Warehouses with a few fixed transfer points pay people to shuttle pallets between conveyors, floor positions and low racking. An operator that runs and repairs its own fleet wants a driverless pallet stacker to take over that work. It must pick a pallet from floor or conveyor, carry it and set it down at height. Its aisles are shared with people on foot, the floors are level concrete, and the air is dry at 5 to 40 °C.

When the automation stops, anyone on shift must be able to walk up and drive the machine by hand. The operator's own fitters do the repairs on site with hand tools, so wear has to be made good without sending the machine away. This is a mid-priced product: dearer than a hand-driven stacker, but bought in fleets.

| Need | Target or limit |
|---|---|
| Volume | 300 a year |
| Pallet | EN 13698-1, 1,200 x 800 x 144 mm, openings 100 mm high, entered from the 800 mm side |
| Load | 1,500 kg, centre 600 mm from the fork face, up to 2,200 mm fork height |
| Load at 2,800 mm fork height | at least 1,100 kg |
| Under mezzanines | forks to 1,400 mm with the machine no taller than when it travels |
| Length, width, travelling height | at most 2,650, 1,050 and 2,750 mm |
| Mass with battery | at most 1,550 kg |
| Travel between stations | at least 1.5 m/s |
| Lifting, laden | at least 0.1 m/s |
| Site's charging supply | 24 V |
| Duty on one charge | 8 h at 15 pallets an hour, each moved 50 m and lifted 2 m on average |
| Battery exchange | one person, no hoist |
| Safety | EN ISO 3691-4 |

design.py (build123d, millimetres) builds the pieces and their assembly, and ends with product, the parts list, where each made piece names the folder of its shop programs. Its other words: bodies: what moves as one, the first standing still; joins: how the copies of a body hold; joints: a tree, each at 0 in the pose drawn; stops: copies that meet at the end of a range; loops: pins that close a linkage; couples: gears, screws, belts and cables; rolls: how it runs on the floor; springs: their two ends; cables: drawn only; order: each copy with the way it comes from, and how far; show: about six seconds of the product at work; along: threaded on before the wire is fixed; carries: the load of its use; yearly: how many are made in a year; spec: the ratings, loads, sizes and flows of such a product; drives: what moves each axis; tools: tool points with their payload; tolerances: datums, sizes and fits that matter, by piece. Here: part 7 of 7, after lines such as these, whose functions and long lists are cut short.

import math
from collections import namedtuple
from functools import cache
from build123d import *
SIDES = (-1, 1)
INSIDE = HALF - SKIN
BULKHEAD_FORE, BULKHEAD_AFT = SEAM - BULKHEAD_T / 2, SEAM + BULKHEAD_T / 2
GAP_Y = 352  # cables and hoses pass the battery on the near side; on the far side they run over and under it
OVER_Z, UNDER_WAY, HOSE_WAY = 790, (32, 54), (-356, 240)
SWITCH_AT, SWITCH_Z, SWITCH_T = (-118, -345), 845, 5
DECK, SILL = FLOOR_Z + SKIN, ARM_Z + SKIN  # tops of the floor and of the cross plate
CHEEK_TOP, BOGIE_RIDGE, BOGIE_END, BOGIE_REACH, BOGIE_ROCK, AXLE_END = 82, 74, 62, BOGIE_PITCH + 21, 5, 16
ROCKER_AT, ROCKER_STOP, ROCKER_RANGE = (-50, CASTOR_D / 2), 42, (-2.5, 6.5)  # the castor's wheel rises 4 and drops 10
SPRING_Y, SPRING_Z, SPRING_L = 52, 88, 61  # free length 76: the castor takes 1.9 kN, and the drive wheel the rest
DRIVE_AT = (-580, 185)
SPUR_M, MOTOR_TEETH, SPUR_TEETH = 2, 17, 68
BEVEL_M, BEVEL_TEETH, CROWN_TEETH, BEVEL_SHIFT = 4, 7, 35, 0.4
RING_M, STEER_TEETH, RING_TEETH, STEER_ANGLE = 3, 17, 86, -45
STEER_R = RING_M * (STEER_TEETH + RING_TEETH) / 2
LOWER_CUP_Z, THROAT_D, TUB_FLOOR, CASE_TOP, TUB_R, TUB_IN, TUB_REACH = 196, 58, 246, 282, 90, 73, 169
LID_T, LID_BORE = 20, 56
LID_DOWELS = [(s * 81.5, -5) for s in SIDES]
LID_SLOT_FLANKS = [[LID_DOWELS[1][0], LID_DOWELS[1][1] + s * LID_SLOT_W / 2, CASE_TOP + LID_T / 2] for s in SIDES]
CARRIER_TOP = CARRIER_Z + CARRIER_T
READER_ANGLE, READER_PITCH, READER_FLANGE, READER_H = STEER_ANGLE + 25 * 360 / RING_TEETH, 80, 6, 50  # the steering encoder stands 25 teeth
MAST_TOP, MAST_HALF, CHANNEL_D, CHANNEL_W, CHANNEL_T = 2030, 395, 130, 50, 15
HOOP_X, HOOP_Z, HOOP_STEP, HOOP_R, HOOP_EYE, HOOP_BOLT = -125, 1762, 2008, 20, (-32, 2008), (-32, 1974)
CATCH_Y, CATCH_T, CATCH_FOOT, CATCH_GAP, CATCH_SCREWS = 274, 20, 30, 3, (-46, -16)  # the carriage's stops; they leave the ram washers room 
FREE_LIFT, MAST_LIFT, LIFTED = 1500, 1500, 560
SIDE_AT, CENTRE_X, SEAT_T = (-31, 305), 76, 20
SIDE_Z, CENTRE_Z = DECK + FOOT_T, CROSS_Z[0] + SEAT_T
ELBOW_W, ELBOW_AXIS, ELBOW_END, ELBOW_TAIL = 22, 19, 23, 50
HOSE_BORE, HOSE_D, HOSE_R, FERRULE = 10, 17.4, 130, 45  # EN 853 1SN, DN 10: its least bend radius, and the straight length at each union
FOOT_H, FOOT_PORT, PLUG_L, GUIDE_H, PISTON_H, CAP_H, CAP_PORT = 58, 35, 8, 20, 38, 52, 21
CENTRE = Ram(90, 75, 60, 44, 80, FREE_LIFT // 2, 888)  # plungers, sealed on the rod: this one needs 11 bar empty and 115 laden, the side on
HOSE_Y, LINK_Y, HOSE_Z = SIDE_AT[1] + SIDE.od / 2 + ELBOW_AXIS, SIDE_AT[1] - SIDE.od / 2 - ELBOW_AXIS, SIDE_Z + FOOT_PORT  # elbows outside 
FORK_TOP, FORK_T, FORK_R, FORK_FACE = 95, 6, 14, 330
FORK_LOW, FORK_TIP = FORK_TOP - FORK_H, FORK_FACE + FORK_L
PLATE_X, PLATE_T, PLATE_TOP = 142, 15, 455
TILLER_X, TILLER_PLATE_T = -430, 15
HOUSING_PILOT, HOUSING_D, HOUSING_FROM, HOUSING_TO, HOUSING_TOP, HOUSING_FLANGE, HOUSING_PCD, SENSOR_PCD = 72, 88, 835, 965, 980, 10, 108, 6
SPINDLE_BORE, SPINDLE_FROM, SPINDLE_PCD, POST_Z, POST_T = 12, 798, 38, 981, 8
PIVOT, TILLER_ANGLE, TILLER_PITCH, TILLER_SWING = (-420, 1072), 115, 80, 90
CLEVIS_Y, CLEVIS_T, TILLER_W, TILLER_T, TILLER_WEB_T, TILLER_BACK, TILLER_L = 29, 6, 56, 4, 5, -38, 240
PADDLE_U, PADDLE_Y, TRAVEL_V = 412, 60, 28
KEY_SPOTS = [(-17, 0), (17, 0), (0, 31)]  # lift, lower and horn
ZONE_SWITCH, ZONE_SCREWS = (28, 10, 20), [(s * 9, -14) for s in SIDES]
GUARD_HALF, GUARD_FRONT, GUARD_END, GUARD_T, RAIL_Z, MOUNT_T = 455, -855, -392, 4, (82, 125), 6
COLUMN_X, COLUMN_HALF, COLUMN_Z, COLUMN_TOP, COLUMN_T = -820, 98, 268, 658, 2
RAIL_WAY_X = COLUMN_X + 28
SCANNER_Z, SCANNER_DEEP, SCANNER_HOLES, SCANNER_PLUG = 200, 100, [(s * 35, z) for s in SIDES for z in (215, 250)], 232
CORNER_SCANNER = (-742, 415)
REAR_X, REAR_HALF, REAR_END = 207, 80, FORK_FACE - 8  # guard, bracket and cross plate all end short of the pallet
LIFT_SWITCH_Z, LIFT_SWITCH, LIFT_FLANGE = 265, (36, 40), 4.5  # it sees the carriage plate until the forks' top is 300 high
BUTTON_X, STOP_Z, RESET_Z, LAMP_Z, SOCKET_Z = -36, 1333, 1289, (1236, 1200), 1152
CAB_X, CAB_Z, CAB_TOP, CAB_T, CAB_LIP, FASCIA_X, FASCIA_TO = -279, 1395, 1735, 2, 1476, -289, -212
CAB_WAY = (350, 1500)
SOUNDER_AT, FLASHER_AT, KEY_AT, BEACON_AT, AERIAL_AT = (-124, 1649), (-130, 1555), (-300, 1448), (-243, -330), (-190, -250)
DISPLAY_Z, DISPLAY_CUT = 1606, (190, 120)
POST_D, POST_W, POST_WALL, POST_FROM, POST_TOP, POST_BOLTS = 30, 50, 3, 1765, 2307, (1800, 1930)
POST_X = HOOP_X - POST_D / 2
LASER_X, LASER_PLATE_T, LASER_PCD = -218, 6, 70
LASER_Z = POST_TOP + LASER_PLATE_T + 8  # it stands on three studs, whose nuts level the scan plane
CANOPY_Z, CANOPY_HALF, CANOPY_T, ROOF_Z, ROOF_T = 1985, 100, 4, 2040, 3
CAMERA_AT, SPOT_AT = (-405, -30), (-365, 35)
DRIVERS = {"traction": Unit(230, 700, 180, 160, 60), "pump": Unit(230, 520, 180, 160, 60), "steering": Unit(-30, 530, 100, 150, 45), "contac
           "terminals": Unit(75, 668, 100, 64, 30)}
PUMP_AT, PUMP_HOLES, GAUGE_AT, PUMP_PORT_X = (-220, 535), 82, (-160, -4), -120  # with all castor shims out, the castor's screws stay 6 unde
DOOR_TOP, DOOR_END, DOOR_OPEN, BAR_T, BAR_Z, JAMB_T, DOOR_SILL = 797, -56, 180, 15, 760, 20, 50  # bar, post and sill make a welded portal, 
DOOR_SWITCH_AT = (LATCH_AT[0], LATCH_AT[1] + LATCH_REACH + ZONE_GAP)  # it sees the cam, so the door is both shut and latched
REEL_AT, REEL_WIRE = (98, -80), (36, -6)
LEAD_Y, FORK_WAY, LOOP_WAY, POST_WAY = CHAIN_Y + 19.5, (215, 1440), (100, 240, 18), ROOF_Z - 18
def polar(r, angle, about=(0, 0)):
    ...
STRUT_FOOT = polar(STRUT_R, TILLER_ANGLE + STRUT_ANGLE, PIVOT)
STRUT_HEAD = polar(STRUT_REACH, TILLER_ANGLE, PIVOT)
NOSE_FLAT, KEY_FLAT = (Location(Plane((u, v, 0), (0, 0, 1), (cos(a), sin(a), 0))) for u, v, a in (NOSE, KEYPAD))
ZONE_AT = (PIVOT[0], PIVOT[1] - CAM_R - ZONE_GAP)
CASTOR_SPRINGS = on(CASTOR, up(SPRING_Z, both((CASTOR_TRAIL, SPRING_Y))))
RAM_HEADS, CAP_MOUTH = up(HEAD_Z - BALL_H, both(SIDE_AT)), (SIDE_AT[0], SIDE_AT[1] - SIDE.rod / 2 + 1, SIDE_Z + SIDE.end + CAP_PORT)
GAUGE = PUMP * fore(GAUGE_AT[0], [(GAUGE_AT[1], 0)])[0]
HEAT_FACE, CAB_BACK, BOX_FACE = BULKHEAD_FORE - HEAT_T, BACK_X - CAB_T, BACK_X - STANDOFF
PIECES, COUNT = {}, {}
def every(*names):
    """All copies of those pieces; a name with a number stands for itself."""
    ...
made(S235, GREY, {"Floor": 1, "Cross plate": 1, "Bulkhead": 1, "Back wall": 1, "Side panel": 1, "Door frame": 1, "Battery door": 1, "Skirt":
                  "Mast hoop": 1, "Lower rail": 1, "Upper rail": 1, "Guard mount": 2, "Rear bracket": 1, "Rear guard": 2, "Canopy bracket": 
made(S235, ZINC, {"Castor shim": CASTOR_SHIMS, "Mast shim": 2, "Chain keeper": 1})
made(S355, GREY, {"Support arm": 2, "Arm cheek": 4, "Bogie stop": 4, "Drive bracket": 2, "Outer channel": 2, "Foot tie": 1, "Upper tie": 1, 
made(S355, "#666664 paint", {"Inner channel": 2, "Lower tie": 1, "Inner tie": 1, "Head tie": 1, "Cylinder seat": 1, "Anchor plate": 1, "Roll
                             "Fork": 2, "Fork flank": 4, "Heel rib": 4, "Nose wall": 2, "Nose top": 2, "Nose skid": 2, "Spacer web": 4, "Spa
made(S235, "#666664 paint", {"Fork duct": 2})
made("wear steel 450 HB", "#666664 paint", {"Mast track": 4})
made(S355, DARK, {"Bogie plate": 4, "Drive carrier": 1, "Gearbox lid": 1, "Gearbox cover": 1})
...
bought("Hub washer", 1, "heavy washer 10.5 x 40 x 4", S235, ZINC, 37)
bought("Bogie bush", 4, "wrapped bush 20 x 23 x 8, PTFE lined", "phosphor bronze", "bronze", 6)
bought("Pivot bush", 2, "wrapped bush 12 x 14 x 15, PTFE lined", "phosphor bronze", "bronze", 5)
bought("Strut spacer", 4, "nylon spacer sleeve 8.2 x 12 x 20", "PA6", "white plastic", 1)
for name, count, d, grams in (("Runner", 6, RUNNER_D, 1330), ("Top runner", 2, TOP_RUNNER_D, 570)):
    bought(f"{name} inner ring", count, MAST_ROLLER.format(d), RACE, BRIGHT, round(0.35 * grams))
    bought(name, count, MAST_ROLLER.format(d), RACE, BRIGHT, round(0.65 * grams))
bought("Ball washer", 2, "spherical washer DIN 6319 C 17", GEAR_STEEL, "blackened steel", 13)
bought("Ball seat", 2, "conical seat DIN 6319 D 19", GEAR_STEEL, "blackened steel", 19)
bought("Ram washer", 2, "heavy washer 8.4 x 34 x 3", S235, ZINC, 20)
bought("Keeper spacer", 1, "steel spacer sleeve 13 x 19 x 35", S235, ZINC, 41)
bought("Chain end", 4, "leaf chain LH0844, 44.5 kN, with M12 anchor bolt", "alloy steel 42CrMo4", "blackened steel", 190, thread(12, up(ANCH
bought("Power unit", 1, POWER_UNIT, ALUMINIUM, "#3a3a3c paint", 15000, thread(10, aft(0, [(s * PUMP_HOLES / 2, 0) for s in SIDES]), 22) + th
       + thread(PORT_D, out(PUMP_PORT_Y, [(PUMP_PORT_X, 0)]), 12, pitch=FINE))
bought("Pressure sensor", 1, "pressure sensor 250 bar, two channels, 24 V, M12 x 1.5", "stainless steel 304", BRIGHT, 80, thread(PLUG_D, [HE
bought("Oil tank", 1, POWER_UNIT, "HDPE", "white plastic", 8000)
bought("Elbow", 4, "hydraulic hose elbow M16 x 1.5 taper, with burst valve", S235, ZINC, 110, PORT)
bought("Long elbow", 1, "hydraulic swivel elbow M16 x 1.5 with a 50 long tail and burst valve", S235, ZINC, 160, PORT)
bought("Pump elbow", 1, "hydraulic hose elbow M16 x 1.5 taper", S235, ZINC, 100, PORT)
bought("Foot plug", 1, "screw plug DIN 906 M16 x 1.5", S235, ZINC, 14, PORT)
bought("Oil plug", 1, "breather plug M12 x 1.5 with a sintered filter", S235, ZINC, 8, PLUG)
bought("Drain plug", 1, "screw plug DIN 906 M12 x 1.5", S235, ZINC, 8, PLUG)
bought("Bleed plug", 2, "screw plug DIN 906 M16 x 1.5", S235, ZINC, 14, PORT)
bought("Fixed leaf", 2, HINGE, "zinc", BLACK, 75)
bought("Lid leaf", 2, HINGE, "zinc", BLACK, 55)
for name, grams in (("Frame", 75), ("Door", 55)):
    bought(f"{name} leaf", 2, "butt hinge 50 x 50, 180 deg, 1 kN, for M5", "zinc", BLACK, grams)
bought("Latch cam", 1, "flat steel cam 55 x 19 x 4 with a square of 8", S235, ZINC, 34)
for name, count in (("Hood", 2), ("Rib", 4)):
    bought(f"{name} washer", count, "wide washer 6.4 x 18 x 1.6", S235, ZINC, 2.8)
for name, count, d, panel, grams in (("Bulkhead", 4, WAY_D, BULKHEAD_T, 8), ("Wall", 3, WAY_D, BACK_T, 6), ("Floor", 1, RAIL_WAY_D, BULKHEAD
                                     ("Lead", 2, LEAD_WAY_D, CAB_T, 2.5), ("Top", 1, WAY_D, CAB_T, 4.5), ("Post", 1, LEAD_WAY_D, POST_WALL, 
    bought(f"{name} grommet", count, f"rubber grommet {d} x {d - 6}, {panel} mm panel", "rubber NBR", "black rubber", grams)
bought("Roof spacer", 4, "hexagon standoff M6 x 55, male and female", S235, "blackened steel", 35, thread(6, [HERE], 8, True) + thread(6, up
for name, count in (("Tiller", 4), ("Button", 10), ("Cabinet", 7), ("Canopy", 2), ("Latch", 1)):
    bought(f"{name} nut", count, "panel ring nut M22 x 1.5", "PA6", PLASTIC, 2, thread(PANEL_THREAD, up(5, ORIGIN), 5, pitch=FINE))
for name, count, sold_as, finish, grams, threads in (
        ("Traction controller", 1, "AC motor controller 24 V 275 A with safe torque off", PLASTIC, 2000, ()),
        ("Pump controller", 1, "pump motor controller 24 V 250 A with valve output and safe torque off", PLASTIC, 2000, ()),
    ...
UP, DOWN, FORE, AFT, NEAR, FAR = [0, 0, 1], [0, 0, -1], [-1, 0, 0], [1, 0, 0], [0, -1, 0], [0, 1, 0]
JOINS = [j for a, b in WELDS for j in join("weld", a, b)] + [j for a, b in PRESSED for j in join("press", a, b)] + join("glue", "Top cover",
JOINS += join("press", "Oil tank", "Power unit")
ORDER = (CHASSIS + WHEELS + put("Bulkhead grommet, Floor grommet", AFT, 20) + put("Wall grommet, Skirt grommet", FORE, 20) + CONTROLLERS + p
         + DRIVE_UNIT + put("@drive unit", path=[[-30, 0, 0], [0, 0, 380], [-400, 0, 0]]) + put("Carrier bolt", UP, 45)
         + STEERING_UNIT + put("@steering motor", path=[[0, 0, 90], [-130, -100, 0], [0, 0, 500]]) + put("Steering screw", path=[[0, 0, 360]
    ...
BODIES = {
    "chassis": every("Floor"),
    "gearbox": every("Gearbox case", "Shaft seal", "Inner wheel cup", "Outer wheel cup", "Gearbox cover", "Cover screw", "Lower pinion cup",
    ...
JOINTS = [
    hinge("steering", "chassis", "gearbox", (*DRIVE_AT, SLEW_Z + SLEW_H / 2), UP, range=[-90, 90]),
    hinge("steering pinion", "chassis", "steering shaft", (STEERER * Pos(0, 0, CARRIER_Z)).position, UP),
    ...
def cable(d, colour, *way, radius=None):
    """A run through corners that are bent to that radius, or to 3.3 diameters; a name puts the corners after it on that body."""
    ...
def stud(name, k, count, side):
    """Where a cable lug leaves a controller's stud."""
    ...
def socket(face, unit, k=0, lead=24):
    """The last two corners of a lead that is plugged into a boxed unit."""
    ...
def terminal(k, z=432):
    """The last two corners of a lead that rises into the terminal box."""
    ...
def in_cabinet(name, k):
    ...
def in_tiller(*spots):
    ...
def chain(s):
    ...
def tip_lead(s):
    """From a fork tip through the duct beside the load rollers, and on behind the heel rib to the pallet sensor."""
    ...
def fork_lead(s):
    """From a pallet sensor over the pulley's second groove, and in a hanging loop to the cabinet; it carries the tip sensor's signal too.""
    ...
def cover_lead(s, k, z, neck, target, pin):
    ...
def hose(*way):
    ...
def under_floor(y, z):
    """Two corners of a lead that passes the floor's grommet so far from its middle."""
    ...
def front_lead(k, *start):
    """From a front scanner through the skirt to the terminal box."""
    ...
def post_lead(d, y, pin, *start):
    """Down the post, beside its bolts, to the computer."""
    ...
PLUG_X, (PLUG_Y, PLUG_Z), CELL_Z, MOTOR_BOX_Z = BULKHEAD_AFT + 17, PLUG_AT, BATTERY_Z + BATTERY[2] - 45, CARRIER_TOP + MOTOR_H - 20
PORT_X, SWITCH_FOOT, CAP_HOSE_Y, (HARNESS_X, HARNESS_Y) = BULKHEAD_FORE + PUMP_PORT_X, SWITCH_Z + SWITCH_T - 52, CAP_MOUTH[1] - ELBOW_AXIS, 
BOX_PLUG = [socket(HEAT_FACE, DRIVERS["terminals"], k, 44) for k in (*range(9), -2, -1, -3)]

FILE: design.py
POWER = [
    cable(12, "red", (-250, 235, CELL_Z), (-250, 235, 775), (-250, 30, 775), (PLUG_X, 30, PLUG_Z + 12), (PLUG_X, PLUG_Y - 95, PLUG_Z + 12)),
    cable(12, "black", (-175, 285, CELL_Z), (-175, 285, 775), (-175, 0, 775), (PLUG_X, 0, PLUG_Z - 12), (PLUG_X, PLUG_Y - 95, PLUG_Z - 12)),
    cable(12, "red", (PLUG_X + 17, PLUG_Y, PLUG_Z + 18), (SWITCH_AT[0], PLUG_Y, PLUG_Z + 18), (SWITCH_AT[0], -200, SWITCH_FOOT), (SWITCH_AT[0], SWITCH_AT[1] + 20, SWITCH_FOOT)),
    cable(12, "red", (SWITCH_AT[0] - 20, SWITCH_AT[1], SWITCH_FOOT), (-220, SWITCH_AT[1], SWITCH_FOOT), (-300, -GAP_Y, 760), (-412, -GAP_Y, 760), (-404, -100, 770), (-404, -10, 740), (-404, 45, 739)),
    cable(12, "red", (HEAT_FACE - 35, 53, 722), (-452, 53, 722), (-440, 0, 700), stud("contactor", 1, 2, 1)),
    cable(12, "red", stud("contactor", 0, 2, 1), (-432, 20, 675), (-428, 120, 760), stud("traction", 4, 5, -1)),
    cable(12, "red", stud("contactor", 0, 2, 1), (-422, 60, 645), (-424, 120, 580), stud("pump", 3, 4, -1)),
    cable(12, "black", (PLUG_X + 17, PLUG_Y + 43, PLUG_Z), (-265, PLUG_Y + 43, PLUG_Z), (-265, GAP_Y + 7, OVER_Z), (-432, GAP_Y + 7, OVER_Z), (-432, GAP_Y + 7, 464), (-430, 260, 464), stud("pump", 0, 4, 1)),
    cable(12, "black", stud("pump", 0, 4, 1), (-434, 222, 490), (-434, 222, 615), stud("traction", 0, 5, 1)),
    cable(6, "red", stud("contactor", 0, 2, -1), (-424, -92, 662), (-415, -92, 586), stud("steering", 4, 5, -1)),
    cable(6, "black", stud("pump", 0, 4, -1), (-414, 100, 466), stud("steering", 0, 5, 1)),
    *[cable(10, "orange", (HEAT_FACE - 60, 168, z), (-470, 168, z), (-500, y, z), (-500, y, MOTOR_BOX_Z)) for y, z in ((243, 670), (256, 700), (269, 730))],
    *[cable(10, colour, stud("pump", k, 4, -1), (-420, 115 - 10 * k, 464 + 37 * k), (-415, 60 - 15 * k, z), (-426, -166, z)) for k, z, colour in ((1, 613, "black"), (2, 630, "red"))],
    cable(9, "orange", (HEAT_FACE - 45, -52, 530), (-471, -52, 530), (-471, -20, 680), (-471, 76, 680), (-471, 76, CARRIER_TOP + 262)),
]
SIGNALS = [
    cable(5, "black", (-538, 232, 659), (-512, 262, 659), (-478, 230, 640), (-462, 150, 690), *BOX_PLUG[4]),
    cable(5, "black", (-538, DRIVE_AT[1] + 3, 698), (-520, DRIVE_AT[1] + 3, 698), (-520, 203, 750), (-465, 286, 750), *socket(HEAT_FACE, DRIVERS["traction"], 2, 30)),
    cable(5, "black", (-538, DRIVE_AT[1] - 3, 698), (-515, DRIVE_AT[1] - 3, 698), (-480, 120, 715), *BOX_PLUG[7]),
    cable(6, "purple", *BOX_PLUG[0][::-1], (-450, 215, 650), *socket(HEAT_FACE, DRIVERS["traction"], 7)),
    cable(6, "purple", *BOX_PLUG[1][::-1], (-452, 150, 610), *socket(HEAT_FACE, DRIVERS["pump"], 1)),
    cable(6, "purple", *BOX_PLUG[6][::-1], (-445, 10, 650), *socket(HEAT_FACE, DRIVERS["steering"], 1)),
    cable(4, "grey", *BOX_PLUG[8][::-1], *socket(HEAT_FACE, DRIVERS["contactor"], 1, 16)),
    cable(5, "red", *BOX_PLUG[2][::-1], *socket(HEAT_FACE, DRIVERS["fuse"], 1, 39)),
    cable(5, "black", *BOX_PLUG[11][::-1], (-436, 122, 640), stud("traction", 0, 5, -1)),
    cable(4, "black", (TILLER_X, 37, HOUSING_FROM - 17), (TILLER_X, 80, HOUSING_FROM - 17), (-448, 80, 780), *BOX_PLUG[5]),
    cable(5, "black", (BULKHEAD_FORE - 190, PUMP_AT[0] + 48, PUMP_AT[1]), (BULKHEAD_FORE - 190, -90, PUMP_AT[1]), (-440, -90, 440), (-390, -20, 440), *terminal(5, 440)),
    cable(5, "black", (GAUGE * Pos(0, 0, 54)).position, (GAUGE * Pos(0, 0, 80)).position, (BULKHEAD_FORE - 240, -90, PUMP_AT[1]), (-440, -90, 426), (-390, -20, 426), *terminal(7, 426)),
    cable(5, "black", *[(*polar(STEER_R, READER_ANGLE, DRIVE_AT), CARRIER_TOP + z) for z in (READER_H, READER_H + 25)], (-460, 280, 424), (-390, 200, 424), *terminal(8, 424)),
    front_lead(1, (COLUMN_X, 0, SCANNER_PLUG)),
    *[front_lead(1 + s, (CORNER_SCANNER[0], s * (CORNER_SCANNER[1] - 24), 108), (CORNER_SCANNER[0] - 6, s * 370, 108), (RAIL_WAY_X, s * 300, 108), (RAIL_WAY_X, s * 4, 108), (RAIL_WAY_X, s * 7, SCANNER_PLUG)) for s in SIDES],
    cable(5, "black", (REAR_X, 0, SCANNER_PLUG), (180, 0, SCANNER_PLUG), (180, 0, SILL + 6), (40, 0, SILL + 6), *under_floor(4, -2), (-392, 75, 90), *terminal(4, 200)),
    cable(5, "purple", (REEL_AT[0] - 28, REEL_AT[1], 54), (0, REEL_AT[1], 54), *under_floor(-4, -2), (-392, 60, 100), *terminal(3, 200)),
    cable(4, "black", (185, -10, LIFT_SWITCH_Z - LIFT_SWITCH[1] / 2), (185, -10, SILL + 6), (40, -10, SILL + 6), *under_floor(0, 5), (-404, 50, 130), (-396, 118, 260), (-378, 118, 380), (-378, 118, 470), (-386, 128, 540),
          (-386, 128, 655), (-386, 111, 655)),
    cable(4, "black", (DOOR_SWITCH_AT[0], INSIDE - BAR_T - 5, DOOR_SWITCH_AT[1] + ZONE_SWITCH[2]), (DOOR_SWITCH_AT[0], INSIDE - BAR_T - 5, 835), (-290, 345, 835), (-290, GAP_Y - 2, OVER_Z + 11), (-330, GAP_Y, OVER_Z + 11),
          (-385, GAP_Y, OVER_Z + 11), (-400, 300, 815), (-440, 110, 790), *BOX_PLUG[10]),
    cable(11, "black", (HEAT_FACE - 14, 39, 668), (-392, 12, 622), (-420, -100, 645), (-384, -160, 640), (-384, -300, 640), (-405, -GAP_Y + 10, 640), (-330, -GAP_Y, 640), (-200, -GAP_Y, 690), (HARNESS_X, -356, 690), (HARNESS_X, -HARNESS_Y, 760), (HARNESS_X, -HARNESS_Y, 920),
          (-57, -338, 1000), (-57, -338, 1380), (-22, -354, 1430), (-22, -356, CAB_WAY[1]), (CAB_BACK - 130, -356, CAB_WAY[1]), *in_cabinet("converter", 1)),
    cable(11, "black", *terminal(6, 412)[::-1], (-402, GAP_Y - 7, 410), (-402, GAP_Y - 7, OVER_Z), (-300, GAP_Y - 7, OVER_Z), (-200, GAP_Y, OVER_Z - 8), (HARNESS_X, 358, OVER_Z - 8), (HARNESS_X, HARNESS_Y, 830), (HARNESS_X, HARNESS_Y, 920),
          (-57, 338, 1000), (-57, 338, 1380), (-22, 354, 1430), (-22, 356, CAB_WAY[1]), (CAB_BACK - 130, 356, CAB_WAY[1]), *in_cabinet("safety", 7)),
    *[cover_lead(s, k, z, neck, target, pin + (s > 0)) for s in SIDES
      for k, (z, neck, target, pin) in enumerate(((STOP_Z, 48, "safety", 0), (RESET_Z, 34, "safety", 2), (LAMP_Z[0], 34, "board", 0), (LAMP_Z[1], 34, "board", 2), (SOCKET_Z, 24, "computer", 0)))],
    *[cable(4, "grey", (x, s * (MAST_HALF - 24), z), (x, s * 330, z), (CAB_BACK - 130, s * 310, z), *in_cabinet("board", pin + (s > 0))) for s in SIDES for (x, z), pin in ((SOUNDER_AT, 4), (FLASHER_AT, 6))],
    cable(4, "grey", (*BEACON_AT, CAB_TOP - 20), (*BEACON_AT, 1680), *in_cabinet("board", 8)),
    cable(4, "black", (*AERIAL_AT, CAB_TOP - 20), (*AERIAL_AT, 1695), *in_cabinet("radio", 2)),
    cable(4, "grey", (CAB_X + 34, *KEY_AT), (CAB_BACK - 140, *KEY_AT), *in_cabinet("safety", 4)),
    cable(6, "black", (FASCIA_X + 35, 60, DISPLAY_Z), (CAB_BACK - 150, 60, DISPLAY_Z), *in_cabinet("computer", 2)),
    *[cable(5, colour, *in_cabinet(*a)[::-1], *in_cabinet(*b)) for colour, a, b in (("red", ("converter", 3), ("computer", 3)), ("red", ("converter", 5), ("safety", 8)), ("red", ("converter", 7), ("board", 11)),
                                                                                   ("green", ("radio", 0), ("computer", 4)), ("purple", ("safety", 9), ("computer", 5)), ("purple", ("board", 12), ("computer", 9)))],
    post_lead(5, 12, 6, (LASER_X + 62, 0, LASER_Z + 14), (POST_X + 1, 0, LASER_Z + 14), (POST_X, 0, POST_TOP - 40)),
    *[post_lead(4, y, pin, (*at, CANOPY_Z + 20), (*at, POST_WAY), (-175, y / 5, POST_WAY), (POST_X, y / 5, POST_WAY)) for at, y, pin in ((CAMERA_AT, -12, 7), (SPOT_AT, 17, 8))],
    *[cable(4, "black", (HOOP_BOLT[0], s * 372, HOOP_BOLT[1] - 40), (HOOP_BOLT[0], s * 372, 1850), (-100, s * 360, 1750), (POST_X + 6, s * 4, 1750), (POST_X + 6, s * 4, 1680), (CAB_BACK - 130, s * 30, 1620), *in_cabinet("safety", 5 + (s > 0))) for s in SIDES],
    *[lead(s) for s in SIDES for lead in (tip_lead, fork_lead)],
    cable(6, "black", "tiller", *in_tiller((300, 4, -14), (300, -24, -14), (0, -24, -14)), "tiller post", (-398, 6, 1040), (TILLER_X, -2.2, 1012), (TILLER_X, -2.2, POST_Z - 20), "chassis", (TILLER_X, -2.2, 785), (-448, 60, 745), *BOX_PLUG[3]),
    cable(4, "black", "tiller post", (ZONE_AT[0] - 8, CLEVIS_Y - ZONE_SWITCH[1], ZONE_AT[1] - 6), (TILLER_X, 3.2, ZONE_AT[1] - 6), (TILLER_X, 3.2, POST_Z - 20), "chassis", (TILLER_X, 3.2, 785), (-448, 70, 750), *BOX_PLUG[9]),
    cable(4, "grey", "tiller", *in_tiller((PADDLE_U - 13, -17, 0), (350, -17, 0), (350, 4, 0))),
    cable(4, "grey", "tiller", *in_tiller(tuple((NOSE_FLAT * Pos(0, 0, -17)).position), (426, 20, 0), (429, -27, 8), (380, -27, 8), (340, -14, 10), (340, 4, 10))),
    *[cable(4, "grey", "tiller", *in_tiller(*[tuple((KEY_FLAT * Pos(w, v, z)).position) for z in (-24, -42)], (325 - v / 2, -12, w), (325 - v / 2, 4, w))) for w, v in KEY_SPOTS],
]
ARCH_Z = HOSE_Z + ELBOW_END + FERRULE + HOSE_R + 10
HOSES = [  # from the pump to the near foot, whose union lies in the battery bay; in an arch to the far foot; from the far ram's cap to the centre cylinder
    hose((PORT_X, HOSE_WAY[0], PUMP_AT[1] - ELBOW_END), (PORT_X, *HOSE_WAY), (-305, *HOSE_WAY), (-170, -HOSE_Y, HOSE_Z), (SIDE_AT[0] - ELBOW_TAIL, -HOSE_Y, HOSE_Z)),
    hose(*[(SIDE_AT[0], s * LINK_Y, z) for s in SIDES for z in (ARCH_Z, HOSE_Z + ELBOW_END)[::s]]),
    hose("inner mast", *[(SIDE_AT[0], CAP_HOSE_Y, z) for z in (CAP_MOUTH[2] - ELBOW_END, 1790)], (34, 200, 1645), (34, 200, 420),
         *[(CENTRE_X, CENTRE.od / 2 + ELBOW_AXIS, z) for z in (265, CENTRE_Z + FOOT_PORT + ELBOW_END)]),
]
WIRE_Y = REEL_AT[1] + REEL_WIRE[1]
DRAW_WIRE = cable(1, "grey", (REEL_AT[0] + REEL_WIRE[0], WIRE_Y, SILL + 49), "carriage", (PLATE_X - 1, WIRE_Y, LIFTED + PLATE_TOP - 15))
CABLES = POWER + SIGNALS + HOSES + [chain(s) for s in SIDES] + [DRAW_WIRE]

product = {
    "name": "Driverless pallet stacker",
    "yearly": 300,
    "pieces": PIECES,
    "bodies": BODIES,
    "joins": JOINS,
    "joints": JOINTS,
    "stops": [{"joint": "mast lift", "at": 0, "between": ["Side piston-1", "Side foot-1"]}, {"joint": "mast lift", "at": MAST_LIFT, "between": ["Side piston-1", "Side gland-1"]},
              {"joint": "free lift", "at": -LIFTED / 2, "between": ["Centre piston-1", "Centre foot-1"]}, {"joint": "free lift", "at": (FREE_LIFT - LIFTED) / 2, "between": ["Centre piston-1", "Centre gland-1"]},
              {"joint": "forks", "at": FREE_LIFT - LIFTED + CATCH_GAP, "between": ["Runner plate-1", "Carriage stop-1"]},
              *[{"joint": "castor rocker", "at": at, "between": ["Castor rocker-1", "Castor fork-1"]} for at in ROCKER_RANGE],
              *[{"joint": "tiller pitch", "at": at, "between": ["Tiller flank-1", "Strut pin-1"]} for at in (0, TILLER_PITCH)],
              *[{"joint": "tiller swing", "at": s * TILLER_SWING, "between": ["Tiller foot-1", "Swing stop-1"]} for s in SIDES],
              *[{"joint": f"bogie {k}", "at": s * BOGIE_ROCK, "between": [f"Bogie plate-{2 * k}", f"Bogie stop-{2 * k}"]} for k in (1, 2) for s in SIDES],
              {"joint": "battery lid", "at": 0, "between": ["Battery lid-1", "Side panel-1"]}, {"joint": "battery door", "at": 0, "between": ["Battery door-1", "Door bar-1"]}],
    "loops": [{"between": ["gas rod", "tiller post"], "at": [STRUT_FOOT[0], 0, STRUT_FOOT[1]], "axis": NEAR}],
    "springs": [{"copy": "Gas spring rod-1", "from": ["tiller", [STRUT_HEAD[0], 0, STRUT_HEAD[1]]], "to": ["tiller post", [STRUT_FOOT[0], 0, STRUT_FOOT[1]]]},  # stands the tiller upright
                *[{"copy": f"Castor spring-{k + 1}", "from": ["castor rocker", list(at.position)], "to": ["castor fork", list((at * Pos(0, 0, SPRING_L)).position)]} for k, at in enumerate(CASTOR_SPRINGS)]],
    "couples": [{"follows": "steering pinion", "drive": "steering", "ratio": -RING_TEETH / STEER_TEETH, "between": ["Steering pinion-1", "Ring gear-1"]},
                {"follows": "encoder pinion", "drive": "steering", "ratio": -RING_TEETH / STEER_TEETH, "between": ["Encoder pinion-1", "Ring gear-1"]},
                {"follows": "bevel pinion", "drive": "traction", "ratio": -CROWN_TEETH / BEVEL_TEETH, "between": ["Bevel pinion-1", "Crown wheel-1"]},
                {"follows": "traction rotor", "drive": "bevel pinion", "ratio": -SPUR_TEETH / MOTOR_TEETH, "between": ["Motor pinion-1", "Spur wheel-1"]},
                {"follows": "forks", "drive": "free lift", "ratio": 2, "cable": True}],
    "drives": [{"joint": "traction", "by": ["Traction stator-1", "Traction rotor-1"], "rated": 180, "peak": 450, "speed": 850, "brake": True, "with": "steering"},  # 9.5 and 24 N m through 20:1
               {"joint": "steering", "by": ["Steering motor-1", "Steering shaft-1"], "rated": 165, "peak": 330, "speed": 80},  # 34 and 68 N m through 86:17
               {"joint": "free lift", "by": ["Centre barrel-1", "Centre piston-1"], "rated": 36700, "peak": 45200, "speed": 68, "brake": True},
               {"joint": "mast lift", "by": ["Side barrel-1", "Side piston-1"], "rated": 20500, "peak": 22600, "speed": 120, "brake": True}],  # both side plungers at 145 and 160 bar, where the motor gives 10.2 l/min
    "tools": [{"on": "Fork-1", "at": [FORK_FACE + 600, 0, FORK_TOP + LIFTED], "payload_kg": 1500}],

    "rolls": {"along": AFT, "wheels": [["traction", "Drive tyre-1"], ["castor wheel", "Castor tyre-1"], *[[f"roller {k}", f"Roller tyre-{k}"] for k in range(1, 5)]], "driven_by": "traction"},
    "carries": [{"on": every("Fork"), "newtons": 14700}],
    "tolerances": {"Gearbox lid": {"datums": [[0, -TUB_IN - 8, CASE_TOP], [*LID_DOWELS[0], CASE_TOP + LID_T / 2], LID_SLOT_FLANKS[0]], "features": [{"at": LID_SLOT_FLANKS[1], "place": 0.02}]}},  # the slot's width
    "cables": CABLES,
    "order": ORDER,
    "show": [{"move": {"free lift": -LIFTED / 2}, "seconds": 1}, {"move": {"traction": 400}, "seconds": 1.2}, {"move": {"free lift": (FREE_LIFT - LIFTED) / 2}, "seconds": 1.5}, {"move": {"mast lift": MAST_LIFT}, "seconds": 1.3},
             {"move": {"mast lift": 0}, "seconds": 1}, {"move": {"free lift": 0, "traction": 0}, "seconds": 1.2}, {"move": {"tiller pitch": 50}, "seconds": 0.5},
             {"move": {"steering": 60, "tiller swing": 60}, "seconds": 0.8}, {"move": {"steering": 0, "tiller swing": 0}, "seconds": 0.6}, {"move": {"tiller pitch": 0}, "seconds": 0.4}],
    "spec": {"size": [FORK_TIP - COLUMN_X + SCANNER_DEEP, 2 * GUARD_HALF, 2480], "grams": 1370000, "volts": 24,
             # the oil for the free lift crosses the near side cylinder's foot, and passes through the far one: foot, piston, hollow ram, cap
             "flows": [{"of": "hydraulic oil", "bar": 160, "in": [SIDE_AT[0] - ELBOW_TAIL + 2, -HOSE_Y, HOSE_Z], "out": [SIDE_AT[0], -LINK_Y, HOSE_Z + ELBOW_END - 2], "bore": HOSE_BORE},
                       {"of": "hydraulic oil", "bar": 160, "in": [SIDE_AT[0], LINK_Y, HOSE_Z + ELBOW_END - 2], "out": [SIDE_AT[0], CAP_HOSE_Y, CAP_MOUTH[2] - ELBOW_END + 2], "bore": HOSE_BORE}]},
}
